Our marine robotics group runs its own control and inspection experiments in harbours, lakes and coastal water.
We need a free-swimming, battery-powered underwater drone with thrusters, which we will build and maintain ourselves.

1. Volume: 40 a year, assembled in our workshop with hand tools.
2. Depth and environment: 75 m in salt water, also used in fresh water; sealed to IP68; −5 to 45 °C.
3. Motion: it must move along and turn about all three axes and hold any attitude. With one thruster dead it must still manage all six motions, if more weakly.
4. Speed: 1 m/s ahead, 0.5 m/s sideways and vertically.
5. Energy: two hours at an average draw of 120 W. Our chargers suit 14.8 V nominal packs. Charging and data transfer must work with the hull closed.
6. Size: within 600 mm long, 450 mm wide and 500 mm high, antenna included.
7. Mass: at most 16 kg in air. It must hang from one lifting point that takes 300 N, and stand on deck without a cradle.
8. Our equipment: a camera on a 39 mm square board (holes 34 mm apart, M12 lens) needs a clear forward view of at least 80 degrees. Our computer is 85 x 56 mm, with holes at 58 x 49 mm.
9. Buoyancy: it must float up by itself when power fails. We must be able to reset it between salt and fresh water without opening the hull.
10. Links: radio and satellite positioning at the surface, acoustic modem below. Our underwater connectors and sensors screw in with M10 x 1.5 threads, the charging connector with M16 x 1.5.
11. Safety: a person beside it must be able to cut all thrust by hand, without tools.
12. Service: the electronics must come out with all thrusters left in place, and a single thruster must be replaceable.

**Design reasoning**

## What the brief turns into

- **Pressure:** 1,025 × 9.81 × 75 = 0.75 MPa. I design the dry hull for a proof pressure of 1.5 times that, 1.13 MPa.
- **Drag:** with about 0.10 m² of frontal area and a drag coefficient of 1, 1 m/s takes 51 N. At 0.5 m/s sideways or vertically, about 0.15 m² and 1.2 give 23 N.
- **Energy:** 120 W × 2 h = 240 Wh.
- **Lifting:** 300 N, about 2.4 times the estimated weight of 12.8 kg.

## Six motions from fixed propellers

| Choice | Taken | Weighed | Why it loses |
|---|---|---|---|
| Number of thrusters | eight | six | six are just enough; one failure loses a motion |
| Direction | all oblique | four level at 45°, four upright | at 60 A, four give 35 N each: 4 × 35 × 0.71 = 100 N ahead, against 134 N |
| Motors | flooded | dry, with shaft seals | eight moving seals at 0.75 MPa, and the motor's heat behind a housing |
| Opening the hull | rear drawer | through the nose | the sealed dome is disturbed, and the wires at the rear still hold the electronics |

Eight arms lean out to the corners of a box. Each duct leans 40° from the hull's axis. It is also skewed 8°, because otherwise the thrust lines pass almost through that axis and leave little but motor reaction for roll. Any seven thrusters still span all six motions.

The battery current is capped at 60 A, which allows an estimated 22 N from each of eight thrusters:

| Motion | Available | Needed |
|---|---|---|
| Ahead | 8 × 22 × 0.76 = 134 N | 51 N |
| Sideways | 8 × 22 × 0.55 = 97 N | 23 N |
| Vertical | 8 × 22 × 0.35 = 62 N | 23 N |
| Roll | 8 × 22 × 0.139 × 0.146 = 3.6 N m, plus reaction | about 0.8 N m to hold any attitude |

Pitch and yaw have longer levers and are stronger. In every straight motion four thrusters run in reverse, which gives less; the other four alone give half of the figures above. Diving also meets up to 16 N of buoyancy, 39 N in all, so the reversed four must add 8 N. Four propellers are left-handed and four right-handed, placed so that motor reaction adds to the roll torque.

## Thrusters that run wet

Each motor takes 390 W at full load and gives 0.5 N m × 367 rad/s = 183 W, so some 200 W must leave as heat. Water is drawn through four 4 mm holes in the propeller hub and over the stator. There is no gearing and no shaft seal.

A 76 mm propeller runs with a 1 mm gap in a 78 mm throat. Its shaft turns in two water-lubricated polymer bushes. Thrust toward the duct's mouth pulls a collar against the rear bush: 51 N on about 50 mm² is 1.0 MPa. Wear there needs an endurance test.

Thrust passes into the frame at three ears, each held by an M4 screw. At the arm's root, 51 N × 62 mm on the two stiffening rims (600 mm³) gives 5 MPa.

## Keeping 75 m of water out

The hull is a 150 mm aluminium tube with a 5 mm wall, 278 mm long. Where it is bored to 141 mm for the seals, 4.5 mm remains: 1.13 × 150 / (2 × 4.5) = 19 MPa. Even an endless tube of this section buckles only at 2 × 69,000 / 0.89 × (5/145)³ = 6.4 MPa.

Each end carries two O-rings, squeezed about 20%. A bought acrylic dome, rated for 200 m, closes the nose. The rear cap is 14 mm thick and takes every connector into the hull. It bends at 1.24 × 1.13 × (70.5 / 14)² = 36 MPa; twice that between the ports, and three times that again at their edges, is 216 MPa, under the alloy's 240 MPa.

## Taking the electronics out past the thrusters

Cap, tray, battery, computer and camera form one drawer. The cap is 147.5 mm across and passes the rear frame's 150.6 mm port. Two jack screws draw it in against O-ring friction and push it out again. Their shoulders stop on steel nuts, so tightening does not load the printed frame.

Two radial M4 screws then lock the cap. They carry the 300 N lift plus 470 N from inner pressure at the relief valve's 0.3 bar: 770 / 17.6 mm² = 44 MPa in shear, where A4-70 steel yields at about 260 MPa. Loosened thruster plugs park in four open channels, 44 mm wide, in the rear ring.

The cable guard is the lifting eye and stands on two aluminium posts. A hook on one side of the eye bends each post with 300 N × 29 mm / 2 = 4.35 N m, and the bending guard adds up to 2.3 N m across that: 4.9 N m together. M4 threads would see 1,600 MPa and break. The posts are therefore 13 mm hexagons with M8 threads (26.5 mm³): 4,900 / 26.5 = 185 MPa, and 5 MPa from the pull itself, where 6061-T6 yields at 240 MPa. That leaves 50 MPa for preload; the tightening torque has yet to be worked out. The steel screws on top take up to 6.3 N m, or 240 MPa, about half of what class A4-70 holds, which the order must name. If one half of the eye's ring carries everything, it takes 300 × 122 / 4 / 64 = 143 MPa, and 5052-H32 yields at 160 MPa.

## Floating in salt and fresh water

Two flooded foam floats wrap the hull between the orange frames. Two steel keel bars join the frames and serve as ballast.

Fresh water costs about 14.1 l × 0.025 = 0.35 kg of lift. Eight 59 g steel plates hang on two studs under the belly. Taking off six returns 6 × 59 × 7/8 = 310 g, which is 40 g short; a seventh makes it 361 g. Moving plates between the studs levels the nose.

## Power and leads

The pack holds 296 Wh. Eight speed controllers sit on both faces of the tray, which spreads their heat. Each has its own fuse and is limited to 24 A in lasting use. Pulling a magnetic key off the rear cap opens a reed switch and cuts both motor banks.

Thruster leads run inside the arms and aft beside the tube to keyed plugs. The antenna stands on an upper rear arm, where it clears the water. The main bought parts are motors, bushes, dome, seals, connectors, battery, controllers, sensors and fasteners.

## Materials and processes at 40 a year

| Pieces | Material | Process, and what it asks |
|---|---|---|
| Floats | closed-cell foam | shut mould, so the pockets have 1° draft; ducts bored afterwards; sealed |
| Frame halves, nose ring, nozzles, shoes, seam keys, camera carrier | resin | printed and painted; bonded inserts take the M4 thruster and nose-ring screws |
| Propellers, motor bases, tail cones, runner, stop key | PA12 | powder printed; stator post and bush bore machined in one set-up |
| Tube, front flange, rear cap | aluminium 6061-T6 | turned, drilled or milled, hard anodised |
| Shafts, rotor caps, dome retainer | stainless 316 | turned; shafts ground |
| Keel bars, jack nuts, trim rail and plates | stainless 316 | laser-cut plate, drilled where needed |
| Tray, brackets, straps, cable guard | aluminium 5052-H32 | laser cut; all but the guard folded |
| Gasket, strap liners, battery pad | EPDM, foam | laser cut |
| Two circuit boards | FR4 | etched and assembled |

At this volume, printing avoids moulds for the frames and handed nozzles. Two zinc anodes protect the aluminium in salt water; in fresh water they do little, and the anodising must.

## Building and servicing it

1. Build the eight thrusters, the nose with its dome, and the drawer.
2. Join the front frame; add keel bars, floats and rear frame.
3. Slide the tube in from ahead and fit the nose ring.
4. Fit the thrusters and park their plugs.
5. Jack in the drawer, draw a vacuum as a leak test, and fit the lock screws while it holds the cap.
6. Connect the plugs, fit the antenna and trim in water.

A thruster comes out after three screws and its plug.

## Check against the brief

| Need | Verdict |
|---|---|
| 1. Volume, hand assembly | Processes suit 40 a year; not costed. Hand tools and a hand-worked press for the press fits do, once the trim studs are welded to their rail |
| 2. 75 m, IP68 | Strength of tube and cap met by calculation; fittings and sealing to be tested; the floats' foam is for 90 m |
| 2. −5 to 45 °C | To be tested: battery when cold, electronics on a hot deck |
| 3. Six motions, one thruster dead | Met in layout; control to be tested |
| 4. Speeds | To be tested; thrust exceeds estimated drag |
| 5. Two hours at 120 W | Met by a new, warm pack: 296 / 120 = 2.5 h at rated capacity. Cold or aged, it must still give 81% of that; to be tested |
| 5. 14.8 V, closed-hull charging and data | Met, through the M16 socket |
| 6. Size | Met: 524 x 405 x 450 mm of 600 x 450 x 500 mm |
| 7. 16 kg | Met on the 12.8 kg estimate, and still at 14.2 kg; to be weighed |
| 7. 300 N lift | Met by calculation: a centred pull gives 71 MPa in the guard and 44 MPa in the lock screws; a hook on one side of the eye gives at most 143 MPa in the guard and 190 MPa in its posts' threads, before preload. The eye must hold that pull in a test before anyone lifts by it |
| 7. Standing on deck | Met, on the lower arm tips |
| 8. Camera, computer | Computer met. View not shown: 89° clear past the compass, seen from the lens's front, but under 80° if the lens's pupil lies over 5.4 mm behind it; then the compass must move |
| 9. Floating up, trim | To be tested |
| 10. Links, threads | Threads met; range to be tested |
| 11. Hand stop | Met: one pull on the key cuts both banks. Open duct mouths lie some 60 mm from it; they need finger guards, which aren't in the model yet |
| 12. Service | Met: the cap clears its port by 3.1 mm, and thrusters unscrew singly |

The weak spots are these:

- **Buoyancy.** The body displaces about 14.4 kg. Coats, wiring and board parts may raise the mass to about 14.2 kg, so the reserve lies anywhere from 0.2 to 1.6 kg. The studs have room for only six more plates. The first vehicle must be weighed before its fixed ballast is settled.
- **Thrust.** The 51 N per thruster may prove a sixth too high. The first one goes on a bollard test, in both directions.
- **Range at speed.** Holding 1 m/s takes an estimated 210 W. At 120 W the speed is nearer 0.8 m/s.
- **Foam feet.** A 100 mm drop brings 12.8 × 9.81 × 0.1 = 12.6 J, which crushes about 4 cm³ of foam at 3 MPa. The sprayed skin keeps the dent tight but does not prevent it. Whether you can accept such dents is open; if not, the tips need rubber feet.

design.py (build123d, millimetres) builds the pieces and their assembly, and ends with product, the parts list, where each made piece names the folder of its shop programs. Its other words: bodies: what moves as one, the first standing still; joins: how the copies of a body hold; joints: a tree, each at 0 in the pose drawn; cables: drawn only; order: each copy with the way it comes from, and how far; show: about six seconds of the product at work; yearly: how many are made in a year; spec: the ratings, loads, sizes and flows of such a product; drives: what moves each axis; balances: it walks, flies, swims or balances; tolerances: datums, sizes and fits that matter, by piece. Part 1 of 3:

FILE: design.py
import functools
import math

from build123d import *


# Underwater drone: a pressure hull on the Y axis, nose toward -Y, and eight arms that lean out to the corners of a box.
# Sizes count from the middle of the hull. The rear half mirrors the front, the lower half the upper.
HEIGHT = 202.8  # hull axis above the floor

# Arms. "Along" runs out on an arm's face from the middle of the duct mouth, "deep" square into the arm.
ARM_ANGLE, SWEEP = 45, 45
MOUTH_R, MOUTH_Y, MOUTH_D = 146, 200, 90
ARM_TIP, ARM_THICK, TIP_THICK = 88, 62, 52
ARM_WIDTH, ARM_TAPER, TIP_CORNER, ARM_EDGE = 120, 1.3, 20, 8
DUCT_LEAN, DUCT_SKEW, DUCT_OFFSET = 40, 8, 1.5  # the skew gives roll control

# Floats
WAIST_W, WAIST_H, WAIST_BLEND = 234, 216, 12
BORDER, LIP_EDGE = 4.5, 2
SEAM_GAP, SEAM_BEVEL = 0.4, 2
FLOAT_WALL, LEDGE, FLOAT_PLAY = 8, 3, 0.6  # the floats are hollow and flood
ROOM_W, ROOM_H, DRAFT, POCKET_Y = 219, 201, 1, (-262, -50)  # the arms' pockets narrow toward the middle
KEYWAY_D, SHOE_RECESS_R, ACCESS_D = 13, 51, 10
TIP_SKIN = 0.6  # the tips are feet and bumpers: their outer 40 mm are sprayed with polyurethane elastomer, which stays tight over a dent
DRAIN_D, DRAIN_Y = 8, 76  # lets air out of the upper float and water out of the lower one

# Trim: two stacks of plates under the belly, one forward and one aft; six plates come off for fresh water, and the studs have room for six more
TRIM_D, TRIM_THICK, TRIM_STACK, TRIM_Y, TRIM_SEAT_Z = 56, 3, 4, 32, 105
RAIL, STUD_LENGTH, STUD_HOLE = (24, 100, 3), 40, 6
RAIL_Z = TRIM_SEAT_Z - FLOAT_WALL

# Frames
PLATE, FACE_TIP_R, FACE_CORNER = 4, 205, 14
RING_Y, RING_D, RING_BASE_D, PORT_D = 180, 180, 204, 148.5
RING_WALL, RING_LIP, RIB_ANGLES = 3, 4.2, (22.5, 67.5)
RING_EDGE, RING_SCREW_AT, RING_SCREW_SEAT, RING_COUNTERBORE, LIP_RELIEF = 1.5, (5.5, 94), 9, 8.4, (9, 1.5)
PAD_Y, WINDOW, HULL_PLAY = 112, 36, 0.3  # pads bear on the hull, leads pass between them
JOINT_LUG, JOINT_Z, JOINT_Y, SPANNER_D, FRONT_PIN_Y, REAR_PIN_Y = 10, 88, 121, 12, 141, 168
PRY_NOTCH = (18, 9, 2)
COLLAR_WALL, PRINT_TILT = 3.5, 30
RIM_INSET, RIM_WALL, RIM_DEPTH = 6.5, 4.5, 20  # a rim behind the face makes a channel section of each arm
PLUG_WAY, PLUG_WAY_Y, PORT_LEAD_IN = 44, 170, 2.5  # four open channels in the rear ring hold the plugs clear of the drawer
JACK_X, JACK_NUT, JACK_WEB, GUIDE_D, LOCK_WAY_D = 83, (13, 10, 5), 15, 14, 9
KEY_PIN_Z, KEY_PIN_LENGTH, KEY_PIN_SUNK = 10, 35, 10  # on one side only, so that the drawer goes in one way up

# Antenna: stands on the inner side of the upper left rear arm's tip, which is out of the water at the surface. "Across" runs from the arm's middle plane
ANTENNA_R, ANTENNA_Y, ANTENNA_ACROSS, ANTENNA_BOSS, ANTENNA_HOLE = 182, 220, 48.5, (17, 6), 15
ANTENNA_BASE, ANTENNA_FLANGE, ANTENNA_THREAD, COAX_D, COAX_AT = (11, 12), (14, 1.5), (8, 7), 3, 10
ANTENNA_D, ANTENNA_NECK, ANTENNA_HEIGHT = 14, (12, 18), 70

# Thrusters. W runs along the duct from its mouth to the back of the arm.
PROP_D, TIP_GAP, PROP_PITCH, BLADES, BLADE_W = 76, 1, 92, 3, 21  # the pitch takes the motor's rated torque at its rated speed
BLADE_ROWS = ((16, 19, 3.6), (24, 22, 2.9), (32, 24, 2.2), (39, 22, 1.7))  # radius, chord, thickness
HUB_D, NOSE_W, TAIL_W = 40, 2, 62
NOZZLE_D, NOZZLE_SUNK, INLET_D, OUTLET_D = 94, 1.5, 86, 88
EAR_R, EAR_D, EAR_ANGLES, SEAT_W, EAR_W = 52, 11, (0, 150, 210), 17, 50
SHOE_THICK, SHOE_SPAN = 6, 64
STRUT_ANGLES, VANE_ANGLES, VANE_R, STRUT_THICK = (45, 135, 225, 315), (0, 90, 270), 41, 2.6  # with the lead's fairing, eight spokes
FOOT_R, FOOT_WIDTH, FOOT_W = 44, 8, 38
BASE_W, BASE_THICK, LEAD_D, LEAD_R, LEAD_ANGLE = 38.5, 10, 6.3, 11, 180
FAIRING_D, LEAD_GAP, FILLER_W = 9.4, 5.9, 60  # the lead is pressed into an open channel
FLUSH_D, FLUSH_GROOVE = 4, (1.2, 0.5)  # water runs through the tail cone and over the thrust bearing
COOLING_D, COOLING_R, COOLING_HOLES = 4, 10, 4  # the rotor draws water through hub and cap, over the front bush and along the stator, and flings it out behind the hub
ROTOR_D, ROTOR_W, ROTOR_END, ROTOR_LENGTH, AIR_GAP = 36, 12, 5, 25, 0.4
ROTOR_RIM, GLUE_PLAY = 2, 0.06
STATOR_D, STATOR_LENGTH, POST_D = 29, 20, 11
BUSH_BORE, BUSH_D, BUSH_LENGTH, BUSH_FLANGE_D, BUSH_FLANGE, BUSH_TIGHT = 5, 7, 4, 11, 1, 0.06  # ISO 3547 flanged bush
SHAFT_D, SHAFT_HEAD_D, SHAFT_LENGTH, NECK_D, NECK = 4.85, 5.03, 45, 4.2, 3.15  # the journal runs free in bushes that are pressed in, wet and warm
COLLAR_D, COLLAR_LENGTH, END_PLAY = 10, 6, 0.3  # DIN 705 A5
SHAFT_TIP, CLIP_BORE, CLIP_D, CLIP_THICK, CLIP_GROOVE = 2.5, 4, 9, 0.7, 0.8  # DIN 6799
PROP_SCREW_R, TAIL_SCREW_R, CAP_SEAT, PILOT_D = 10, 13, 3, 2.3
INSERT_D, INSERT_LENGTH = 6, 8
POST_W = ROTOR_W + ROTOR_END + BUSH_FLANGE
BACK_W = BASE_W + BASE_THICK
LEAD_W = BASE_W + BASE_THICK / 2
COLLAR_W = BACK_W + BUSH_FLANGE + END_PLAY
SHOE_W = EAR_W - SHOE_THICK

TUBE_D, TUBE_WALL, TUBE_FRONT, TUBE_REAR = 150, 5, -148, 130
SEAL_D, SEAL_DEPTH, REGISTER_D, REGISTER, SEAL_PLAY = 141, 38, 143, 17, 0.2  # the O-rings pass the lock screws' holes unsqueezed
SPIGOT, GROOVES, GROOVE_WIDTH, GROOVE_D, CORD = 36, (20, 27.5), 4.8, 135.4, 3.53  # ISO 3601 piston glands, 20% squeeze
O_RING_BORE = 132.94  # ISO 3601-1 size 252; it is stretched onto the floor of its groove, and drawn so
HULL_BORE, LOCK_AT, LOCK_DEPTH, FRONT_LOCKS = 126, 12.5, 6.5, (40, 140, 220, 320)
REAR_LOCK_AT, REAR_LOCK_DEPTH, REAR_LOCK_HOLE, REAR_LOCKS = 10, 6.6, 4.8, (180, 0)  # two M4 lock the cap in the tube, reached through the floats' seam
FLANGE_D, FLANGE_THICK, BOLT_R, BOLTS = 164, 12, 77.5, 8
FACE_GROOVE_D, FACE_GROOVE, FACE_GROOVE_DEPTH, FACE_CORD = 131, 3.4, 1.9, 2.5
DOME_D, DOME_WALL, DOME_FLANGE_D = 136, 5, 146
RETAINER_D, RETAINER_THICK, RETAINER_BORE, RETAINER_MOUTH = 168, 15, 137, 146
GASKET, GASKET_SQUEEZED = 2, 1.6
DOWEL_D, DOWEL_LENGTH, DOWEL_SUNK, DOWEL_TIGHT = 4, 12, 8, 0.02
CAP_D, CAP_THICK, CAP_BORE, CAP_HOLE_DEPTH = 147.5, 14, 129, 10.5  # cap and tray slide out as a drawer through the rear frame's port
GLAND_R, GLAND_SIDE, GLAND_THREAD, GLAND_HEX = 39, 11, 16, 5
PLUG_THREAD, PLUG_SEAT, PLUG_D, PLUG_LEAD_Z, PLUG_TAIL = 12, 12, 15, 20, 16
SWITCH_AT, SENSOR_AT, MODEM_AT, VENT_AT, SOCKET_AT = (-12, 55), (-12, -55), (12, -55), (0, 18), (0, -10)
COAX_SOCKET_AT, COAX_TURN = (12, 55), 21
SWITCH_D, SWITCH_HEIGHT, MAGNET_D, MAGNET_THICK = 12, 20, 10, 5
ANODE_D, ANODE_HEIGHT, ANODE_SEAT, ANODE_AT = 16, 12, 4, (56, -22)  # two of zinc, in the open on the cap; the lock screws bond tube and flange to it
GUARD_POST_X, GUARD_AT, GUARD_THICK, GUARD_BAR, GUARD_EYE, GUARD_END = 61, 40, 8, 22, (52, 64), (20, 34)
GUARD_THREAD, GUARD_FLATS = 8, 13  # a hook on one side of the eye bends the posts, threads included
JACK_D, JACK_SHOULDER, JACK_LENGTH, JACK_HEAD = 6, 20, 40, (10, 4.5)  # head and shoulder of ISO 7379; the thread takes the drawer over its last 20 mm, the O-rings grip over the last 13
TUBE_LENGTH = TUBE_REAR - TUBE_FRONT
CAP_Y = TUBE_REAR + CAP_THICK
DOME_Y = TUBE_FRONT - FLANGE_THICK
REAR_LOCK_Y = TUBE_REAR - REAR_LOCK_AT
JACK_NUT_Y = CAP_Y + GUARD_AT + GUARD_THICK - JACK_SHOULDER - JACK_NUT[2]

# Keel bars tie both frames together, carry the floats and are the ballast
KEEL_X, KEEL_THICK, KEEL_TOP, KEEL_NECK = 88, 10, 8, 4
BELLY_TOP, BELLY_END, BELLY_SLOPE = 58, -80, 28  # the belly balances the air in the dome
TONGUE, KEEL_SCREW_Y, SOCKET_WALL, SOCKET_PLAY, WAVE = 28, 133, 4, 0.8, 0.5
SEAM_KEY_LENGTH, SEAM_KEY_THICK, SEAM_KEY_BOSS, SEAM_KEY_SEAT = 110, 5, 9, 13
KEEL_FACE = KEEL_X + KEEL_THICK

# Camera carrier
CARRIER_RIM_Y, CARRIER_FLOOR_Y, CARRIER_D, CARRIER_FLOOR_D, CARRIER_WALL = -158, -112, 125.2, 108, 2.5
CAMERA_WINDOW, CAMERA_HOLES, CAMERA_BOSS = (30, 26), 34, 5
NICHE_Z, NICHE_DEPTH, NICHE_RIB_X = -29, 7, 6
COMPASS_D, COMPASS_HEIGHT, COMPASS_Y, COMPASS_Z, COMPASS_LEAD_X = 30, 22, -138, -53, 23
CARRIER_SCREW_X, TAB_SCREW_Z = 43, -8

# Tray and what it carries
TRAY_WIDTH, TRAY_THICK, TRAY_BEND, TAB_DROP = 116, 3, 4, 18
TAB_X, NOTCH_Y, TRAY_REAR = 28, -93, 112
BRACKET_X, BRACKET_WIDTH, BRACKET_THICK, BRACKET_BEND = 53, 12, 4, 5
BRACKET_FRONT, BRACKET_DROP, BRACKET_SCREW_Z, TRAY_SCREW_Y = 70, 20, -13, (76, 88)
TRAY_FRONT = CARRIER_FLOOR_Y + CARRIER_WALL
BATTERY, BATTERY_Y, BATTERY_CORNER, PAD_THICK, PAD_SQUEEZED, LINER = (88, 146, 46), -25, 10, 4, 3, 1
CRADLE_THICK, CRADLE_BEND, CRADLE_WIDTH, CRADLE_SCREW_X, CRADLE_STOP = 1.5, 2, 24, 53, (40, 14)
RUNNER_Y, RUNNER_X, RUNNER_PLAY, RUNNER_FLOOR, RUNNER_RAMP, RUNNER_STUD = (-110, 80), (29, 41), 0.4, 3, (15, 5.5), 12
PROBE, PROBE_Y, PROBE_GAP = (12, 8, 4), (-94, 68), 1.5  # a leak probe at each end of the bilge
RADIO, RADIO_Z = (36, 18, 2), 33
ESC, ESC_X, ESC_Y = (18, 34, 6), (-37, -17, 17, 37), 94
ESC_SLOT_Y, ESC_SLOT, SLOT_CORNER = 68, (38, 14), 3
PHASE_Y, PHASE_HEADER, PHASE_NOSE, PHASE_TIGHT, PHASE_KEY, PHASE_GRIP = 83, (18, 10, 7), (16, 7), 0.03, 2.5, (17, 9, 9)  # each controller's motor plug stands ahead of the cap's cup
BATTERY_SLOT_Y, BATTERY_SLOT, GROMMET_WALL = 68, (10, 22), 1.5
STANDOFF, STANDOFF_D, PCB = 9, 4.2, 1.6
COMPUTER, COMPUTER_Y = (85, 56), -62
COMPUTER_HOLES = [(x, y) for x in (-39, 19) for y in (-24.5, 24.5)]  # Raspberry Pi pattern, 58 x 49, M2.5
SINK, SINK_X, FIN_GAP, FAN, FAN_HOLES = (36, 34, 9), -8, 2, (30, 30, 7), [(-12, -12), (12, 12)]
CONTROL_BOARD, CONTROL_STANDOFF = (85, 56), 25
POWER_BOARD, POWER_Y, POWER_HOLES, POWER_SHIFT = (104, 86), 3, (94, 32), 8  # the board lies this far aft of the middle of its holes
BOARD_CORNER, BOARD_HOLE = 3, {2.5: 2.7, 3: 3.2}
BOARD_Z = TRAY_THICK + STANDOFF
CONTROL_Z = BOARD_Z + PCB + CONTROL_STANDOFF
BATTERY_BOTTOM = -PAD_SQUEEZED - BATTERY[2]
CRADLE_Z = BATTERY_BOTTOM - LINER
RUNNER_Z = CRADLE_Z - CRADLE_THICK
PROBE_Z = TUBE_WALL - TUBE_D / 2 + PROBE_GAP
# Plugs on the boards, from each board's origin
PLUS_TERMINAL, MINUS_TERMINAL, KEY_PLUG, SUPPLY_PLUG, AMPS_PLUG = (0, 18.5), (0, 35.5), (-44, -28), (44, -28), (-22, -28)
ESC_PLUGS = [(side * (17.5 + 9.5 * k), 39.5) for side in (-1, 1) for k in range(4)]
CONTROL_PLUGS = {"left": (-24, 23), "right": (3, 23), "depth": (30, 23), "front leak": (-37, 9), "rear leak": (-12, 8), "supply": (37, 4), "amps": (36, -23), "compass": (-22, -23), "computer": (-37, -8)}

# Holes for screws (ISO 273, medium)
CLEAR, SINK_D = {2.5: 2.9, 3: 3.4, 4: 4.5, 5: 5.5, 6: 6.6, 8: 9}, 6.8
ON_Z = (Align.CENTER, Align.CENTER, Align.MIN)
UNDER_Z = (Align.CENTER, Align.CENTER, Align.MAX)


def sin(angle):
    return math.sin(math.radians(angle))


def cos(angle):
    return math.cos(math.radians(angle))


def tan(angle):
    return math.tan(math.radians(angle))


def polar(r, angle):
    return r * cos(angle), r * sin(angle)


def corners(size, y=0):
    return [(sx * size[0] / 2, y + sy * size[1] / 2) for sx in (-1, 1) for sy in (-1, 1)]


def section(points, plane=Plane.XZ):
    """A closed outline of straight lines; on Plane.XZ it is the (radius, z) section of a round piece."""
    with BuildSketch(plane) as sketch:
        with BuildLine():
            Polyline(*points, close=True)
        make_face()
    return sketch.sketch


# ---------------------------------------------------------------- the shape of an arm
# An arm is drawn along +X and turned to its place by ARM. Its face and its back are cones about the hull's axis.
ARM = Rot(0, -ARM_ANGLE, 0)
FACE = Plane((MOUTH_R, -MOUTH_Y, 0), x_dir=(cos(SWEEP), -sin(SWEEP), 0), z_dir=(sin(SWEEP), cos(SWEEP), 0))
DUCT = Plane((MOUTH_R, -MOUTH_Y, DUCT_OFFSET), x_dir=(cos(DUCT_LEAN), -sin(DUCT_LEAN), 0), z_dir=(sin(DUCT_LEAN), cos(DUCT_LEAN), -tan(DUCT_SKEW)))
POD = ARM * DUCT.location
ANTENNA_SEAT = ARM * Pos(ANTENNA_R, -ANTENNA_Y, ANTENNA_ACROSS)
TO_REAR = Rot(0, 0, 180)
SEAM = Plane((0, 0, 0), x_dir=(-1, 0, 0), z_dir=(0, 0, -1))  # (radius, Y) sections start in the seam between the floats


def on_arm(along, deep):
    """Radius and Y of a point on an arm's middle plane."""
    return MOUTH_R + along * cos(SWEEP) + deep * sin(SWEEP), -MOUTH_Y - along * sin(SWEEP) + deep * cos(SWEEP)


def arm_thick(along):
    return ARM_THICK + (TIP_THICK - ARM_THICK) * along / ARM_TIP


def half_width(along):
    return ARM_WIDTH / 2 - along * tan(ARM_TAPER)


def face_y(r, deep=0):
    return -MOUTH_Y - (r - MOUTH_R) * tan(SWEEP) + deep / cos(SWEEP)


def ahead_of(inner, outer):
    """All that lies ahead of the cone through two (radius, Y) points."""
    with BuildPart() as room:
        revolve(section([(0, -400), (0, inner[1]), inner, outer, (outer[0], -400)], SEAM), Axis.Y)
    return room.part


@functools.cache
def ahead_of_face(deep):
    return ahead_of(on_arm(-130, deep), on_arm(220, deep))


@functools.cache
def ahead_of_back(wall):
    return ahead_of(on_arm(-170, arm_thick(-170) - wall), on_arm(200, arm_thick(200) - wall))


@functools.cache
def cross(grow):
    """The outline of the orange face as seen from ahead, grown all round."""
    half = lambda r: half_width((r - MOUTH_R) / cos(SWEEP)) - BORDER + grow
    with BuildSketch() as arm:
        Polygon((40, -half(40)), (230, -half(230)), (230, half(230)), (40, half(40)), align=None)
        Circle(FACE_TIP_R + grow, mode=Mode.INTERSECT)
        fillet([v for v in arm.vertices() if v.X > MOUTH_R and abs(v.Y) > 40], FACE_CORNER + grow)
    with BuildSketch(Plane.XZ) as outline:
        Ellipse(WAIST_W / 2 - BORDER + grow, WAIST_H / 2 - BORDER + grow)
        with PolarLocations(0, 4, ARM_ANGLE):
            add(arm.sketch)
        fillet([v for v in outline.vertices() if math.hypot(v.X, v.Y) < MOUTH_R and min(abs(v.X), abs(v.Y)) > 1], WAIST_BLEND + BORDER - grow)
    return outline.sketch


def cross_ahead(grow, room):
    with BuildPart() as prism:
        extrude(cross(grow), amount=300, dir=(0, -1, 0))
        add(room, mode=Mode.INTERSECT)
    return prism.part


def arm_skin():
    with BuildPart() as arm:
        outline = [on_arm(-80, -10), on_arm(ARM_TIP, -10), on_arm(ARM_TIP, TIP_THICK), on_arm(-150, arm_thick(-150)), (80, -40), (80, -150)]
        revolve(section(outline, Plane.XY.rotated((0, -60, 0))), Axis.Y, 120)
        extrude(section([(along, side * half_width(along)) for along, side in ((-200, -1), (120, -1), (120, 1), (-200, 1))], FACE), amount=150, both=True, mode=Mode.INTERSECT)
        sides = lambda: [(e, p) for e in arm.edges() if abs((p := FACE.to_local_coords(e.center())).Y) > ARM_WIDTH / 2 - 10]
        fillet([e for e, p in sides() if p.X > ARM_TIP - 18], TIP_CORNER)
        fillet([e for e, p in sides() if p.Z > ARM_THICK / 2 and -60 < p.X < 40], ARM_EDGE)
    return arm.part


# ---------------------------------------------------------------- floats and frames
@functools.cache
def float_skin():
    """The outside of one arm with its eighth of the waist."""
    with BuildPart() as skin:
        with BuildSketch(Plane.XZ):
            Ellipse(WAIST_W / 2, WAIST_H / 2)
            Rectangle(WAIST_W, WAIST_W, align=Align.MIN, mode=Mode.INTERSECT)
        extrude(amount=MOUTH_Y + 20)
        add(ARM * arm_skin())
        on_waist = lambda p: abs(math.hypot(2 * p.X / WAIST_W, 2 * p.Z / WAIST_H) - 1) < 0.001 and min(p.X, p.Z) > 1
        fillet([e for e in skin.edges() if on_waist(e @ 0.5) and -125 < (e @ 0.5).Y < -1], WAIST_BLEND)
        add(ahead_of_face(0), mode=Mode.SUBTRACT)
        on_face = lambda p: abs(p.Y - face_y(math.hypot(p.X, p.Z))) < 0.01 and min(p.X, p.Z) > 1 and math.hypot(p.X, p.Z) > WAIST_H / 2 - 1
        fillet([e for e in skin.edges() if on_face(e @ 0.5)], LIP_EDGE)
    return skin.part


def face_recess():
    return cross_ahead(FLOAT_PLAY, ahead_of_face(PLATE + FLOAT_PLAY / 2))


def arm_hollow():
    with BuildPart() as hollow:
        for y in POCKET_Y:
            add(Pos(0, y, 0) * cross(-LEDGE - (y - POCKET_Y[0]) * tan(DRAFT)))
        loft(ruled=True)
        add(ahead_of_back(FLOAT_WALL), mode=Mode.INTERSECT)
    return hollow.part


def float_room():
    with BuildPart() as room:
        with BuildSketch(Plane.XZ):
            Ellipse(ROOM_W / 2, ROOM_H / 2)
        extrude(amount=300)
        # Pad for the trim rail
        with Locations((0, 0, RAIL_Z)):
            Box(ROOM_W, RAIL[1] + 4, ROOM_H, align=ON_Z, mode=Mode.SUBTRACT)
    return room.part


def seam_notches():
    """For the seam key, and for the keel screws."""
    with BuildPart() as notches:
        with BuildSketch(Plane.YZ.offset(KEEL_FACE)):
            with Locations((-KEEL_SCREW_Y, 0)):
                SlotOverall(ACCESS_D + 2, ACCESS_D)
        extrude(amount=150)
        extrude(seam_key_outline(FLOAT_PLAY / 2), amount=150)
    return notches.part


def lock_notch():
    """Lengthens the notch of a rear keel screw, for the cap's lock screw."""
    with BuildPart() as notch:
        with BuildSketch(Plane.YZ.offset(KEEL_FACE)):
            with Locations(((REAR_LOCK_Y + KEEL_SCREW_Y) / 2, 0)):
                SlotCenterToCenter(KEEL_SCREW_Y - REAR_LOCK_Y, LOCK_WAY_D)
        extrude(amount=150)
    return notch.part


@functools.cache
def moulded_quarter():
    """A quarter of a float as it leaves the mould, before its duct is bored."""
    with BuildPart() as quarter:
        add(float_skin())
        # Recess for the frame's face, the room behind it, and the room round the hull
        for room in (face_recess(), arm_hollow(), float_room()):
            add(room, mode=Mode.SUBTRACT)
        # Seam with its bevel and its notches
        x, z = WAIST_W / 2, SEAM_GAP / 2
        extrude(section([(0, -1), (x + 2, -1), (x + 2, z + SEAM_BEVEL + 2), (x - SEAM_BEVEL, z), (0, z)]), amount=300, dir=(0, -1, 0), mode=Mode.SUBTRACT)
        add(seam_notches(), mode=Mode.SUBTRACT)
        # Seat for the trim plates, the hole for their stud, and the drain
        for d, y, z in ((TRIM_D + 1, TRIM_Y, TRIM_SEAT_Z), (STUD_HOLE, TRIM_Y, RAIL_Z - 5), (DRAIN_D, DRAIN_Y, RAIL_Z - 5)):
            with Locations((0, -y, z)):
                Cylinder(d / 2, 40, align=ON_Z, mode=Mode.SUBTRACT)
    return quarter.part


def duct_bore():
    """The way of a thruster through the back of its arm, with keyways for its ears and its lead, and a ledge for the shoe."""
    with BuildPart() as bore:
        with BuildSketch(Plane.XY.offset(SEAT_W - 1)):
            Circle(NOZZLE_D / 2 + FLOAT_PLAY)
            for angle in (*EAR_ANGLES, LEAD_ANGLE):
                with Locations(polar(EAR_R - KEYWAY_D / 2, angle)):
                    SlotCenterToCenter(KEYWAY_D, KEYWAY_D, rotation=angle)
        extrude(amount=80)
        r, half = SHOE_RECESS_R - KEYWAY_D / 2, SHOE_SPAN / 2 + 1
        with BuildSketch(Plane.XY.offset(SHOE_W)):
            SlotArc(Edge.make_three_point_arc(polar(r, -half), polar(r, 0), polar(r, half)), KEYWAY_D)
        extrude(amount=40)
    return bore.part


@functools.cache
def make_float():
    with BuildPart() as body:
        add(moulded_quarter())
        add(POD * duct_bore(), mode=Mode.SUBTRACT)
        mirror(about=Plane.XZ)
        add(lock_notch(), mode=Mode.SUBTRACT)
        mirror(about=Plane.YZ)
        # Hole for the antenna's neck; in the lower float it is a drain
        with Locations(TO_REAR * ANTENNA_SEAT):
            Cylinder(ANTENNA_HOLE / 2, 30, mode=Mode.SUBTRACT)
    return body.part


# A half frame is drawn as it stands in the resin printer; FRAME sets it upright, at the nose.
FRAME = Rot(-PRINT_TILT, 0, 0)
GROOVE_R, PAD_R, RING_BASE_R, LIP_Y = FLANGE_D / 2 + HULL_PLAY, TUBE_D / 2 + HULL_PLAY, RING_BASE_D / 2, RING_LIP - RING_Y
SHOULDER_Y, RING_FOOT_Y = TUBE_FRONT + HULL_PLAY, face_y(RING_BASE_R)
RING_SCREW_PLACES = corners([2 * v for v in RING_SCREW_AT])
PAD_BORE = [(PAD_R, -PAD_Y - 2), (PAD_R + 1, -PAD_Y), (PAD_R + 1, -90), (0, -90)]


@functools.cache
def frame_face():
    """The face of the upper right arm, with its rim and the collar that seats a thruster."""
    with BuildPart() as collar:
        with BuildSketch(Plane.XY.offset(SEAT_W)):
            Circle(MOUTH_D / 2 + COLLAR_WALL)
            with Locations([polar(EAR_R, a) for a in EAR_ANGLES]):
                Circle(EAR_D / 2)
        extrude(amount=-40)
    with BuildPart() as holes:
        Cylinder(MOUTH_D / 2 + 0.4, 2 * SEAT_W + 30)
        with Locations((0, 0, SEAT_W - 1)):
            Cone(MOUTH_D / 2, MOUTH_D / 2 + 1.2, 1.2, align=ON_Z)
        with Locations([(*polar(EAR_R, a), SEAT_W) for a in EAR_ANGLES]):
            Cylinder(INSERT_D / 2 + 0.15, INSERT_LENGTH, align=UNDER_Z)
    with BuildPart() as rim:
        add(cross_ahead(-RIM_INSET, ahead_of_face(RIM_DEPTH)))
        extrude(cross(-RIM_INSET - RIM_WALL), amount=300, dir=(0, -1, 0), mode=Mode.SUBTRACT)
        with Locations(POD * Pos(0, 0, SEAT_W - 0.5)):
            Cylinder(EAR_R + EAR_D, 30, align=ON_Z, mode=Mode.SUBTRACT)
    with BuildPart() as face:
        add(cross_ahead(0, ahead_of_face(PLATE)))
        add(rim.part)
        add(POD * collar.part)
        add(ahead_of_face(0), mode=Mode.SUBTRACT)
        add(POD * holes.part, mode=Mode.SUBTRACT)
    return face.part


def rear_ring_hollow():
    base, inner = RING_BASE_R, PAD_R + 4
    with BuildPart() as hollow:
        revolve(section([(inner, LIP_Y), (RING_D / 2 - 1, LIP_Y), (base - RING_WALL, RING_FOOT_Y + 1), (base - RING_WALL, -PAD_Y), (inner, -PAD_Y)], SEAM), Axis.Y)
        with Locations([Rot(0, -a, 0) for a in RIB_ANGLES]):
            Box(300, 400, RING_WALL, mode=Mode.SUBTRACT)
        Box(300, 400, 2 * JACK_WEB, mode=Mode.SUBTRACT)
        Box(2 * JOINT_LUG, 400, 300, mode=Mode.SUBTRACT)
    return hollow.part


def pry_notch():
    """In the top of a ring's cone."""
    with BuildPart() as notch:
        with Locations(Plane((0, (RING_FOOT_Y - RING_Y) / 2 - 2, (RING_BASE_R + RING_D / 2) / 2 - 1), x_dir=(1, 0, 0), z_dir=(0, RING_D / 2 - RING_BASE_R, RING_FOOT_Y + RING_Y))):
            Box(*PRY_NOTCH[:2], 2 * PRY_NOTCH[2])
    return notch.part


def frame_quarter(bore, window, pin_y, hollow=None):
    """What the front and the rear frame share; bore is the (radius, Y) outline of the way through the ring."""
    base = RING_BASE_R
    with BuildPart() as quarter:
        add(frame_face())
        # Ring, and the sleeve under it
        revolve(section([(60, -RING_Y), (RING_D / 2, -RING_Y), (base + 1, face_y(base) + 2), (GROOVE_R + 1, face_y(GROOVE_R + 1) + 2), (GROOVE_R - 2, -PAD_Y), (60, -PAD_Y)], SEAM), Axis.Y)
        fillet([e for e in quarter.edges().filter_by(GeomType.CIRCLE) if abs(e.radius - RING_D / 2) < 0.01], RING_EDGE)
        if hollow:
            add(hollow, mode=Mode.SUBTRACT)
        with Locations(ARM * Pos(0, SHOULDER_Y + 4, 0)):
            Box(2 * base - 8, 60, window, align=(Align.CENTER, Align.MIN, Align.CENTER), mode=Mode.SUBTRACT)
        # Lug of the joint between the halves, and the socket for a keel bar
        with Locations((0, -PAD_Y, JOINT_Z - 2)):
            Box(2 * JOINT_LUG, 38, 18, align=(Align.CENTER, Align.MAX, Align.CENTER))
        with Locations((KEEL_FACE + SOCKET_WALL, -PAD_Y, 0)):
            Box(KEEL_FACE + SOCKET_WALL - PAD_R + 5, 40, 2 * (KEEL_TOP + SOCKET_WALL), align=(Align.MAX, Align.MAX, Align.CENTER))
        mouth = Plane.XZ.offset(PAD_Y).shift_origin((KEEL_X + (KEEL_THICK - SOCKET_PLAY) / 2, -PAD_Y, 0))
        with BuildSketch(mouth):
            Rectangle(KEEL_THICK + SOCKET_PLAY, 2 * KEEL_TOP + SOCKET_PLAY)
        extrude(amount=TONGUE + 1, mode=Mode.SUBTRACT)
        with BuildSketch(mouth):
            Rectangle(KEEL_THICK + SOCKET_PLAY + 2, 2 * KEEL_TOP + SOCKET_PLAY + 2)
        extrude(amount=1.5, taper=45, mode=Mode.SUBTRACT)
        revolve(section([(0, -190), *bore, *PAD_BORE], SEAM), Axis.Y, mode=Mode.SUBTRACT)
        # Holes for the joint's bolt and pin, and for the keel screw, which passes both walls of the socket
        with Locations(Plane.YZ):
            with Locations((-JOINT_Y, JOINT_Z)):
                Cylinder(CLEAR[4] / 2, 2 * JOINT_LUG + 2, mode=Mode.SUBTRACT)
            with Locations((-pin_y, JOINT_Z)):
                Cylinder(DOWEL_D / 2 + 0.15, DOWEL_LENGTH + 1, mode=Mode.SUBTRACT)
            with Locations((-KEEL_SCREW_Y, 0, KEEL_FACE + SOCKET_WALL)):
                Cylinder(CLEAR[4] / 2, 30, align=UNDER_Z, mode=Mode.SUBTRACT)
                Cylinder(ACCESS_D / 2, 10, align=ON_Z, mode=Mode.SUBTRACT)
    return quarter.part


def half_frame(quarter, antenna=False):
    with BuildPart() as half:
        add(quarter)
        split(bisect_by=Plane.XY)
        split(bisect_by=Plane.YZ)
        mirror(about=Plane.XY)
        if antenna:
            # Boss in one arm's rim for the antenna's base, with a slit that lets its lead in
            with Locations(ANTENNA_SEAT):
                Cylinder(ANTENNA_BOSS[0] / 2, ANTENNA_BOSS[1], align=UNDER_Z)
                Cylinder(ANTENNA_BASE[0] / 2 + 0.15, ANTENNA_BASE[1] + 0.5, align=UNDER_Z, mode=Mode.SUBTRACT)
            with Locations(ANTENNA_SEAT * Pos(0, 0, 1)):
                Box(COAX_D + 0.6, ANTENNA_BOSS[0], ANTENNA_BOSS[1] + 1.5, align=(Align.CENTER, Align.MIN, Align.MAX), mode=Mode.SUBTRACT)
    with BuildPart() as tilted:
        add(FRAME.inverse() * half.part)
    return tilted.part


@functools.cache
def make_frame():
    """Half of the front frame. The hull slides in from ahead until its flange meets the shoulder."""
    seat = [(GROOVE_R + 0.8, -190), (GROOVE_R + 0.8, RING_FOOT_Y), (GROOVE_R, RING_FOOT_Y + 0.8), (GROOVE_R, SHOULDER_Y), (PAD_R + 1, SHOULDER_Y), (PAD_R, SHOULDER_Y + 1)]
    # The rim ends short of the joint's bolt and its spanner
    rim_end = -JOINT_Y - SPANNER_D / 2
    with BuildPart() as room:
        revolve(section([(GROOVE_R + 1, rim_end), (RING_BASE_R + 1, rim_end), (RING_BASE_R + 1, -PAD_Y + 6), (GROOVE_R + 1, -PAD_Y + 6)], SEAM), Axis.Y)
    with BuildPart() as quarter:
        add(frame_quarter(seat, WINDOW, FRONT_PIN_Y, room.part))
        # Seat for the nose ring, with a boss and a hole for its insert
        with Locations((0, RING_FOOT_Y, RING_SCREW_AT[1])):
            Box(2 * JOINT_LUG + 2, INSERT_LENGTH + 3, 11, align=(Align.CENTER, Align.MIN, Align.CENTER))
        with Locations(Plane.XZ.offset(-RING_FOOT_Y)):
            Cylinder(RING_BASE_R + HULL_PLAY, 30, align=ON_Z, mode=Mode.SUBTRACT)
            with Locations(RING_SCREW_AT):
                Cylinder(INSERT_D / 2 + 0.15, INSERT_LENGTH, align=UNDER_Z, mode=Mode.SUBTRACT)
        # Way for the flange's lock screws
        with Locations(ARM * Pos(0, SHOULDER_Y - 1, 0)):
            Box(2 * GROOVE_R - 3, 60, WINDOW, align=(Align.CENTER, Align.MIN, Align.CENTER), mode=Mode.SUBTRACT)
        add(dowel_slot(), mode=Mode.SUBTRACT)
    return half_frame(quarter.part)


def dowel_slot():
    """For a dowel of the flange, which clocks the hull."""
    with BuildPart() as slot:
        with BuildSketch(Plane.YZ.offset(FLANGE_D / 2 - 1)):
            with Locations((TUBE_FRONT - FLANGE_THICK / 2 - 1, 0)):
                SlotCenterToCenter(3, DOWEL_D + 2 * HULL_PLAY)
        extrude(amount=DOWEL_LENGTH - DOWEL_SUNK + 2)
    return slot.part


def make_nose_ring():
    """Centres on the retainer and keeps the hull in the frame. With it off, the dome can be changed, and the tube slides out ahead."""
    port, bore = PORT_D / 2, RETAINER_D / 2 + 0.4
    with BuildPart() as ring:
        revolve(section([(port, -RING_Y), (RING_D / 2, -RING_Y), (RING_BASE_R, RING_FOOT_Y), (bore + 0.8, RING_FOOT_Y), (bore, RING_FOOT_Y - 0.8), (bore, LIP_Y), (port, LIP_Y)], SEAM), Axis.Y)
        fillet([e for e in ring.edges().filter_by(GeomType.CIRCLE) if abs(e.radius - RING_D / 2) < 0.01], RING_EDGE)
        for turn in (0, 180):
            for cut in (pry_notch(), dowel_slot()):
                add(Rot(0, turn, 0) * cut, mode=Mode.SUBTRACT)
        # Two screws lie in each notch, one for each half of the frame
        with Locations(Plane.XZ.offset(RING_Y)):
            with Locations(RING_SCREW_PLACES):
                CounterBoreHole(CLEAR[4] / 2, RING_COUNTERBORE / 2, RING_Y + RING_FOOT_Y - RING_SCREW_SEAT)
        # Reliefs over the retainer's screws
        with Locations(Plane.XZ.offset(-LIP_Y)):
            with Locations(BOLT_PLACES):
                Cylinder(LIP_RELIEF[0] / 2, LIP_RELIEF[1], align=ON_Z, mode=Mode.SUBTRACT)
    return ring.part


@functools.cache
def make_rear_frame():
    """Half of the rear frame. Its plain port guides the drawer."""
    port = [(PAD_R + PORT_LEAD_IN + 1, -190), (PAD_R + PORT_LEAD_IN + 1, -RING_Y - 1), (PAD_R, PORT_LEAD_IN - RING_Y)]
    ring_face = Plane((JACK_X, -RING_Y, 0), x_dir=(1, 0, 0), z_dir=(0, -1, 0))
    with BuildPart() as quarter:
        add(frame_quarter(port, PLUG_WAY, REAR_PIN_Y, rear_ring_hollow()))
        add(pry_notch(), mode=Mode.SUBTRACT)
        # Channel for two plugs, through the sleeve and out of the ring
        with Locations(ARM):
            Box(2 * GROOVE_R + 2, 400, PLUG_WAY, mode=Mode.SUBTRACT)
            with Locations((0, -PLUG_WAY_Y, 0)):
                Box(RING_BASE_D, 20, PLUG_WAY, align=(Align.CENTER, Align.MAX, Align.CENTER), mode=Mode.SUBTRACT)
        # Funnel and nut slot for a jack screw, and the hole for the key pin
        with Locations(ring_face):
            CounterSinkHole(CLEAR[JACK_D] / 2, 4, RING_Y - JACK_NUT_Y - 1, 60)
            Hole(CLEAR[5] / 2, JACK_LENGTH - GUARD_THICK)
            with Locations((0, KEY_PIN_Z)):
                Hole(DOWEL_D / 2 + 0.15, KEY_PIN_SUNK)
            with Locations((JACK_NUT[0] / 2 + 0.2, 0, JACK_NUT_Y + JACK_NUT[2] - RING_Y)):
                Box(20, JACK_NUT[1] + 0.4, JACK_NUT[2] + 0.3, align=(Align.MAX, Align.CENTER, Align.MAX), mode=Mode.SUBTRACT)
        # Sleeve that leads the keel screw and the cap's lock screw in from the floats' seam
        with BuildSketch(Plane.YZ.offset(KEEL_FACE + SOCKET_WALL)):
            with Locations((-(KEEL_SCREW_Y + REAR_LOCK_Y) / 2, 0)):
                SlotCenterToCenter(KEEL_SCREW_Y - REAR_LOCK_Y, GUIDE_D)
            with Locations((-KEEL_SCREW_Y, 0)):
                Circle(ACCESS_D / 2, mode=Mode.SUBTRACT)
        extrude(amount=ROOM_W / 2 - 1 - KEEL_FACE - SOCKET_WALL)
        with Locations(Plane.YZ * Pos(-REAR_LOCK_Y, 0)):
            Cylinder(LOCK_WAY_D / 2, ROOM_W / 2, align=ON_Z, mode=Mode.SUBTRACT)
    return half_frame(quarter.part, antenna=True)


def seam_key_outline(grow):
    with BuildSketch(Plane.YZ.offset(KEEL_FACE)) as outline:
        SlotOverall(SEAM_KEY_LENGTH + 2 * grow, SEAM_KEY_THICK + 2 * grow)
        Circle(SEAM_KEY_BOSS / 2 + grow)
    return outline.sketch


def make_seam_key():
    """Keys both floats to a keel bar."""
    with BuildPart() as key:
        extrude(seam_key_outline(0), amount=WAIST_W / 2 - KEEL_FACE - 0.5)
        with Locations(Plane.YZ.offset(WAIST_W / 2)):
            CounterBoreHole(CLEAR[3] / 2, 3, WAIST_W / 2 - KEEL_FACE - SEAM_KEY_SEAT)
    return key.part


def keel_outline():
    """From aft: tongue, the shoulder that stops the rear frame, bar, belly and front tongue."""
    end, bar, shoulder, start = PAD_Y + TONGUE, KEEL_TOP, KEEL_TOP + 3, PAD_Y - 6
    edge = [(end, bar - 1), (end - 1, bar), (PAD_Y, bar), (PAD_Y, shoulder), (start, shoulder), (start - 6, KEEL_NECK), (BELLY_END + BELLY_SLOPE, KEEL_NECK), (BELLY_END, BELLY_TOP), (-PAD_Y, BELLY_TOP), (-PAD_Y, bar), (1 - end, bar), (-end, bar - 1)]
    return edge + [(y, -z) for y, z in edge[::-1]]


KEEL_THREADS = [(-KEEL_SCREW_Y, 4), (0, 3), (KEEL_SCREW_Y, 4)]


def make_keel_bar():
    with BuildPart() as bar:
        extrude(section(keel_outline(), Plane.XY), amount=KEEL_THICK, dir=(0, 0, 1))
        for at, d in KEEL_THREADS:
            with Locations((at, 0, KEEL_THICK)):
                Hole(d / 2)
        # The cap's lock screw passes without touching
        with Locations((REAR_LOCK_Y, 0, KEEL_THICK)):
            Hole(LOCK_WAY_D / 2)
    return bar.part


TRIM_PLACES = [(0, s * TRIM_Y) for s in (-1, 1)]


def make_trim_rail():
    """Bonded inside the lower float; two bolts, their heads welded to its back, are the studs that carry the trim plates."""
    return slab(RAIL, 4, TRIM_PLACES, CLEAR[4])


def make_trim_weight():
    with BuildPart() as plate:
        Cylinder(TRIM_D / 2, TRIM_THICK, align=ON_Z)
        Hole(CLEAR[4] / 2)
    return plate.part


# ---------------------------------------------------------------- thruster
@functools.cache
def make_right_nozzle():
    throat, out, mouth = PROP_D / 2 + TIP_GAP, NOZZLE_D / 2, MOUTH_D / 2
    with BuildPart() as nozzle:
        with BuildSketch(Plane.XZ):
            with BuildLine():
                Polyline((OUTLET_D / 2, EAR_W), (OUTLET_D / 2, 90), (out, 90), (out, FOOT_W - 6), (throat + 3, FOOT_W - 11), (throat + 3, SEAT_W + 1), (mouth, SEAT_W - 5), (mouth, -25), (INLET_D / 2, -25), (INLET_D / 2, 2))
                Spline((INLET_D / 2, 2), (throat, SEAT_W - 1), tangents=((0, 1), (0, 1)))
                Line((throat, SEAT_W - 1), (throat, FOOT_W - 10))
                Spline((throat, FOOT_W - 10), (OUTLET_D / 2, EAR_W), tangents=((0, 1), (0, 1)))
            make_face()
        revolve(axis=Axis.Z)
        # Both ends follow the arm's skin
        add(POD.inverse() * ahead_of_face(0), mode=Mode.SUBTRACT)
        add(POD.inverse() * ahead_of_back(NOZZLE_SUNK), mode=Mode.INTERSECT)
        # Ears, and the rebate for the shoe
        with BuildSketch(Plane.XY.offset(SEAT_W)):
            for angle in EAR_ANGLES:
                with Locations(polar(EAR_R - EAR_D / 2, angle)):
                    SlotCenterToCenter(EAR_D, EAR_D, rotation=angle)
            Circle(OUTLET_D / 2 + 0.5, mode=Mode.SUBTRACT)
        extrude(amount=EAR_W - SEAT_W)
        with Locations((0, 0, SHOE_W)):
            Cylinder(EAR_R + EAR_D, 30, arc_size=SHOE_SPAN + 1, rotation=(0, 0, -(SHOE_SPAN + 1) / 2), align=(Align.NONE, Align.NONE, Align.MIN), mode=Mode.SUBTRACT)
        with Locations([polar(EAR_R, a) for a in EAR_ANGLES]):
            Hole(CLEAR[4] / 2)
        # Recesses and screw holes for the feet of the motor base, and the open slot for its fairing
        for angle in STRUT_ANGLES:
            with Locations(Rot(0, 0, angle) * Pos(0, 0, FOOT_W - FOOT_WIDTH / 2)):
                Box(FOOT_R + 0.2, FOOT_WIDTH + 0.6, 60, align=(Align.MIN, Align.CENTER, Align.MIN), mode=Mode.SUBTRACT)
            with Locations(radial(angle, out, FOOT_W)):
                CounterSinkHole(CLEAR[3] / 2, SINK_D / 2, 6, 90)
        with BuildSketch(Plane(radial(LEAD_ANGLE, out + 1, LEAD_W + 20))):
            SlotCenterToCenter(40, FAIRING_D + 0.6)
        extrude(amount=-12, mode=Mode.SUBTRACT)
    return nozzle.part


def make_left_nozzle():
    with BuildPart() as nozzle:
        add(mirror(make_right_nozzle(), about=Plane.XZ, mode=Mode.PRIVATE))
    return nozzle.part


def radial(angle, r, z):
    """A place at radius r and height z, with its Z axis pointing outward."""
    return Rot(0, 0, angle) * Pos(r, 0, z) * Rot(0, 90, 0)


def make_shoe():
    """Lies under the outer screw of a thruster and holds the float's tip to the frame."""
    with BuildPart() as shoe:
        inner, outer = OUTLET_D / 2 - 1, SHOE_RECESS_R - 0.8
        revolve(section([(inner, 0), (outer, 0), (outer, SHOE_THICK), (inner + 1, SHOE_THICK)], Plane.XZ.rotated((0, 0, -SHOE_SPAN / 2 + 2))), Axis.Z, SHOE_SPAN - 4)
        with Locations((EAR_R, 0)):
            Cylinder(EAR_D / 2, SHOE_THICK, align=ON_Z)
            Hole(CLEAR[4] / 2)
    return shoe.part


@functools.cache
def make_motor_base():
    hub, foot, post = HUB_D / 2, FOOT_WIDTH / 2, (POST_D - GLUE_PLAY) / 2
    with BuildPart() as base:
        revolve(section([(0, POST_W), (post - 0.4, POST_W), (post, POST_W + 0.4), (post, BASE_W), (hub, BASE_W), (hub, BACK_W), (0, BACK_W)]), Axis.Z)
        # Four streamlined struts, swept toward their feet
        for angle in STRUT_ANGLES:
            for r, w in ((hub - 1, LEAD_W), (FOOT_R - 6, FOOT_W + 0.5)):
                with BuildSketch(Plane(radial(angle, r, w))):
                    Ellipse(BASE_THICK / 2 - 0.5, STRUT_THICK / 2)
            loft()
            with Locations(radial(angle, FOOT_R, FOOT_W)):
                Box(FOOT_WIDTH, FOOT_WIDTH, 4, align=UNDER_Z)
                Cylinder(foot - 0.6, 11, align=UNDER_Z)
                Cylinder(PILOT_D / 2, 8.5, align=UNDER_Z, mode=Mode.SUBTRACT)
        for angle in VANE_ANGLES:
            with BuildSketch(Plane(radial(angle, hub - 1, LEAD_W))):
                Ellipse(BASE_THICK / 2 - 0.5, STRUT_THICK / 2)
            extrude(amount=VANE_R - hub + 1)
        # Fairing for the lead, with the tongue that shuts the nozzle's slot behind it
        end = NOZZLE_D / 2 - 0.5
        with Locations(radial(LEAD_ANGLE, end, LEAD_W)):
            Cylinder(FAIRING_D / 2, end - hub + 2, align=UNDER_Z)
            Box(FILLER_W - LEAD_W, FAIRING_D - 0.4, 2.5, align=(Align.MAX, Align.CENTER, Align.MAX))
        # The channel is open toward the stator, which drops in with its lead; the pocket keys it
        with Locations(radial(LEAD_ANGLE, end, LEAD_W)):
            Cylinder(LEAD_D / 2 + 0.25, end - LEAD_R, align=UNDER_Z, mode=Mode.SUBTRACT)
            Box(BASE_THICK / 2, LEAD_GAP, end - LEAD_R, align=(Align.MIN, Align.CENTER, Align.MAX), mode=Mode.SUBTRACT)
        with BuildSketch(Plane.XY.offset(BASE_W)):
            with Locations((-LEAD_R - 2, 0)):
                SlotCenterToCenter(4, LEAD_D + 1)
        extrude(amount=BASE_THICK - 1.3, mode=Mode.SUBTRACT)
        # Reamed seat of both bushes, and pilot holes for the tail cone's screws
        Hole(BUSH_D / 2)
        with Locations((0, TAIL_SCREW_R), (0, -TAIL_SCREW_R)):
            Hole(PILOT_D / 2)
    return base.part


COOLING_PLACES = [polar(COOLING_R, (k + 0.5) * 360 / COOLING_HOLES) for k in range(COOLING_HOLES)]


@functools.cache
def make_right_propeller():
    hub = HUB_D / 2
    with BuildPart() as blade:
        for r, chord, thick in BLADE_ROWS:
            with BuildSketch(Plane.YZ.offset(r)):
                with Locations((0, BLADE_W)):
                    Ellipse(chord / 2, thick / 2, rotation=math.degrees(math.atan(PROP_PITCH / (2 * math.pi * r))))
        loft()
        revolve(section([(PROP_D / 2, 0), (PROP_D, 0), (PROP_D, BASE_W), (PROP_D / 2, BASE_W)], Plane.YZ), Axis.Z, mode=Mode.SUBTRACT)
    with BuildPart() as propeller:
        with BuildSketch(Plane.XZ):
            with Locations((0, ROTOR_W + 1)):
                Ellipse(hub, ROTOR_W + 1 - NOSE_W)
                Rectangle(HUB_D, ROTOR_LENGTH - 1, align=(Align.CENTER, Align.MIN))
            split(bisect_by=Plane.YZ)
        revolve(axis=Axis.Z)
        with PolarLocations(0, BLADES):
            add(blade.part)
        seat, end, recess, floor = ROTOR_D / 2 + 0.2, ROTOR_W + ROTOR_LENGTH, CLIP_D / 2 + 1, ROTOR_W - SHAFT_TIP - 0.5
        revolve(section([(0, floor), (recess, floor), (recess, ROTOR_W), (seat, ROTOR_W), (seat, end - 0.5), (seat + 0.5, end), (0, end)]), Axis.Z, mode=Mode.SUBTRACT)
        with Locations([Pos(0, s * PROP_SCREW_R, 0) * Rot(180, 0, 0) for s in (1, -1)]):
            CounterBoreHole(CLEAR[3] / 2, 3.2, ROTOR_W - CAP_SEAT - 0.5, ROTOR_W + 1)
        with Locations(COOLING_PLACES):
            Hole(COOLING_D / 2)
    return propeller.part


def make_left_propeller():
    with BuildPart() as propeller:
        add(mirror(make_right_propeller(), about=Plane.XZ, mode=Mode.PRIVATE))
    return propeller.part

def make_tail_cone():
    with BuildPart() as cone:
        with BuildSketch(Plane.XZ):
            Ellipse(HUB_D / 2, TAIL_W - BACK_W)
            Rectangle(HUB_D, HUB_D, align=Align.MIN, mode=Mode.INTERSECT)
        revolve(axis=Axis.Z)
        Cylinder(COLLAR_D / 2 + 2.5, ROTOR_W + SHAFT_LENGTH - BACK_W + 1.5, align=ON_Z, mode=Mode.SUBTRACT)
        with Locations([(0, s * TAIL_SCREW_R, CAP_SEAT + 15) for s in (1, -1)]):
            CounterBoreHole(CLEAR[3] / 2, 3.2, 15)
        # The jet enters at both sides, flushes the thrust bearing, and leaves at the tip
        with Locations((0, 0, FLUSH_D / 2 + 1)):
            Cylinder(FLUSH_D / 2, HUB_D + 2, rotation=(0, 90, 0), mode=Mode.SUBTRACT)
        Hole(FLUSH_D / 2)
    return cone.part


NECK_AT = COLLAR_W + COLLAR_LENGTH / 2 - ROTOR_W


def make_shaft():
    r, head = SHAFT_D / 2, SHAFT_HEAD_D / 2
    with BuildPart() as shaft:
        revolve(section([(0, -SHAFT_TIP), (head - 0.3, -SHAFT_TIP), (head, 0.3 - SHAFT_TIP), (head, ROTOR_END - 0.3), (r, ROTOR_END), (r, SHAFT_LENGTH - 0.4), (r - 0.4, SHAFT_LENGTH), (0, SHAFT_LENGTH)]), Axis.Z)
        # Groove for the clip that backs up the rotor's press fit, and neck for the collar's set screw
        for floor, start, width in ((CLIP_BORE / 2, -CLIP_GROOVE, CLIP_GROOVE), (NECK_D / 2, NECK_AT - NECK / 2, NECK)):
            revolve(section([(floor, start), (head + 1, start), (head + 1, start + width), (floor, start + width)]), Axis.Z, mode=Mode.SUBTRACT)
    return shaft.part


def make_clip():
    with BuildPart() as clip:
        Cylinder(CLIP_D / 2, CLIP_THICK, align=ON_Z)
        Hole(CLIP_BORE / 2)
        Box(CLIP_D, 0.83 * CLIP_BORE, 2, align=(Align.MIN, Align.CENTER, Align.CENTER), mode=Mode.SUBTRACT)
    return clip.part


def make_stator():
    """Nine wound teeth, potted, with the slots between them open to the water; the boss is the lead's moulded elbow and keys the stator to the base."""
    with BuildPart() as stator:
        Cylinder(STATOR_D / 2, STATOR_LENGTH, align=UNDER_Z)
        with PolarLocations(STATOR_D / 2, 9):
            Box(3, 1.5, STATOR_LENGTH, align=UNDER_Z, mode=Mode.SUBTRACT)
        with Locations((-LEAD_R, 0, 0)):
            Cylinder(LEAD_D / 2 + 0.3, BASE_THICK - 2, align=ON_Z)
        Hole(POST_D / 2)
    return stator.part


def make_rotor():
    """Steel ring lined with coated magnets."""
    with BuildPart() as rotor:
        Cylinder(ROTOR_D / 2, ROTOR_LENGTH - ROTOR_RIM, align=ON_Z)
        Hole(STATOR_D / 2 + AIR_GAP)
        chamfer(rotor.edges().filter_by(GeomType.CIRCLE), 0.4)
    return rotor.part


def rotor_cap_outline():
    """(radius, z) from the propeller's seat to the end of the spigot that the magnet ring is bonded on."""
    r, spigot = ROTOR_D / 2, STATOR_D / 2 + AIR_GAP - GLUE_PLAY / 2
    return [(r - 0.5, 0), (r, 0.5), (r, ROTOR_RIM), (spigot, ROTOR_RIM), (spigot, ROTOR_END - 0.4), (spigot - 0.4, ROTOR_END)]


def make_rotor_cap():
    bore = BUSH_BORE / 2
    with BuildPart() as cap:
        revolve(section([(bore, 0.3), (bore + 0.3, 0), *rotor_cap_outline(), (bore + 0.2, ROTOR_END), (bore, ROTOR_END - 0.2)]), Axis.Z)
        with Locations((0, PROP_SCREW_R), (0, -PROP_SCREW_R)):
            Hole(1.5)
        with Locations(COOLING_PLACES):
            Hole(COOLING_D / 2)
    return cap.part


def make_bush():
    with BuildPart() as bush:
        Cylinder(BUSH_FLANGE_D / 2, BUSH_FLANGE, align=ON_Z)
        Cylinder((BUSH_D + BUSH_TIGHT) / 2, BUSH_LENGTH, align=UNDER_Z)
        with Locations((0, 0, BUSH_FLANGE)):
            with PolarLocations(BUSH_FLANGE_D / 2, 3):
                Box(BUSH_FLANGE_D - 2, *FLUSH_GROOVE, align=UNDER_Z, mode=Mode.SUBTRACT)
        Hole(BUSH_BORE / 2)
    return bush.part


def make_collar():
    with BuildPart() as collar:
        Cylinder(COLLAR_D / 2, COLLAR_LENGTH, align=ON_Z)
        Hole(BUSH_BORE / 2)
        with Locations(radial(0, 0, COLLAR_LENGTH / 2)):
            Cylinder(1.5, COLLAR_D, align=ON_Z, mode=Mode.SUBTRACT)
    return collar.part


# ---------------------------------------------------------------- pressure hull
def tube_end():
    """(radius, depth) of the bore at each end: register, the seals' bore and the plain bore, with lead-ins of 20 degrees."""
    register, seal, bore = REGISTER_D / 2, SEAL_D / 2, TUBE_D / 2 - TUBE_WALL
    return [(register + 0.4, 0), (register, 1.1), (register, REGISTER), (seal, REGISTER + (register - seal) / tan(20)), (seal, SEAL_DEPTH), (bore, SEAL_DEPTH + (seal - bore) / tan(20))]


TUBE_LOCKS = [radial(a, TUBE_D / 2, TUBE_LENGTH - LOCK_AT) for a in FRONT_LOCKS]
TUBE_REAR_LOCKS = [radial(a, TUBE_D / 2, REAR_LOCK_AT) for a in REAR_LOCKS]


def make_tube():
    with BuildPart() as tube:
        r = TUBE_D / 2
        revolve(section([*tube_end(), *[(x, TUBE_LENGTH - z) for x, z in tube_end()[::-1]], (r - 0.5, TUBE_LENGTH), (r, TUBE_LENGTH - 0.5), (r, 0.5), (r - 0.5, 0)]), Axis.Z)
        with Locations(TUBE_LOCKS):
            Hole(CLEAR[3] / 2, TUBE_WALL + 1)
        with Locations(TUBE_REAR_LOCKS):
            Hole(REAR_LOCK_HOLE / 2, TUBE_WALL + 1)
    return tube.part


def spigot_outline():
    """(radius, z) of a spigot from its end up to its shoulder at z = 0."""
    register, seal = (REGISTER_D - SEAL_PLAY) / 2, (SEAL_D - SEAL_PLAY) / 2
    glands = [p for z in GROOVES[::-1] for p in ((seal, -z - GROOVE_WIDTH), (GROOVE_D / 2, -z - GROOVE_WIDTH), (GROOVE_D / 2, -z), (seal, -z))]
    return [(seal - 0.7, -SPIGOT), (seal, 2 - SPIGOT), *glands, (seal, -REGISTER), (register, 1.5 - REGISTER), (register, 0)]


def blind_threads(places, d, drill, depth, thread):
    """Tapped holes as a cutter: the thread at its major diameter and the tap drill below it."""
    with BuildPart() as holes:
        with Locations(places):
            Cylinder(d / 2, 2 * thread)
            Cylinder(drill / 2, depth, align=UNDER_Z)
    return holes.part


def lock_places(angles, at):
    return [radial(a, (REGISTER_D - SEAL_PLAY) / 2, -at) for a in angles]


BOLT_PLACES = [polar(BOLT_R, (k + 0.5) * 360 / BOLTS) for k in range(BOLTS)]
GLANDS = [Rot(0, 0, ARM_ANGLE + 90 * k) * Pos(GLAND_R, side) for k in range(4) for side in (-GLAND_SIDE, GLAND_SIDE)]
LOCK_THREAD, REAR_LOCK_THREAD, CAP_THREAD = LOCK_DEPTH - 1, REAR_LOCK_DEPTH - 1.1, CAP_HOLE_DEPTH - 1.5
ANODE_PLACES = [(s * ANODE_AT[0], ANODE_AT[1]) for s in (1, -1)]


def make_front_flange():
    bore, r = HULL_BORE / 2, FLANGE_D / 2
    with BuildPart() as flange:
        revolve(section([(bore, 2 - SPIGOT), (bore + 2, -SPIGOT), *spigot_outline(), (r - 0.5, 0), (r, 0.5), (r, FLANGE_THICK - 0.5), (r - 0.5, FLANGE_THICK), (bore + 0.3, FLANGE_THICK), (bore, FLANGE_THICK - 0.3)]), Axis.Z)
        with BuildSketch(Plane.XY.offset(FLANGE_THICK)):
            Circle(FACE_GROOVE_D / 2 + FACE_GROOVE)
            Circle(FACE_GROOVE_D / 2, mode=Mode.SUBTRACT)
        extrude(amount=-FACE_GROOVE_DEPTH, mode=Mode.SUBTRACT)
        with Locations([(*p, FLANGE_THICK / 2) for p in BOLT_PLACES]):
            Hole(1.5, FLANGE_THICK / 2)
        add(blind_threads(lock_places(FRONT_LOCKS, LOCK_AT), 3, 2.5, LOCK_DEPTH, LOCK_THREAD), mode=Mode.SUBTRACT)
        with Locations([radial(a, r, FLANGE_THICK / 2) for a in (0, 180)]):
            Hole((DOWEL_D - DOWEL_TIGHT) / 2, DOWEL_SUNK + 1)
    return flange.part


def retainer_bore():
    """(radius, z) from the face that seats on the flange to the front."""
    recess, step = DOME_FLANGE_D / 2 + 0.5, DOME_WALL + GASKET_SQUEEZED
    return [(recess + 0.5, 0), (recess, 0.5), (recess, step), (RETAINER_BORE / 2, step), (RETAINER_BORE / 2, RETAINER_THICK - 4.5), (RETAINER_MOUTH / 2, RETAINER_THICK)]


def make_retainer():
    r = RETAINER_D / 2
    with BuildPart() as retainer:
        revolve(section([*retainer_bore(), (r - 0.5, RETAINER_THICK), (r, RETAINER_THICK - 0.5), (r, 0.5), (r - 0.5, 0)]), Axis.Z)
        with Locations([(*p, RETAINER_THICK) for p in BOLT_PLACES]):
            CounterSinkHole(CLEAR[3] / 2, SINK_D / 2, counter_sink_angle=90)
    return retainer.part
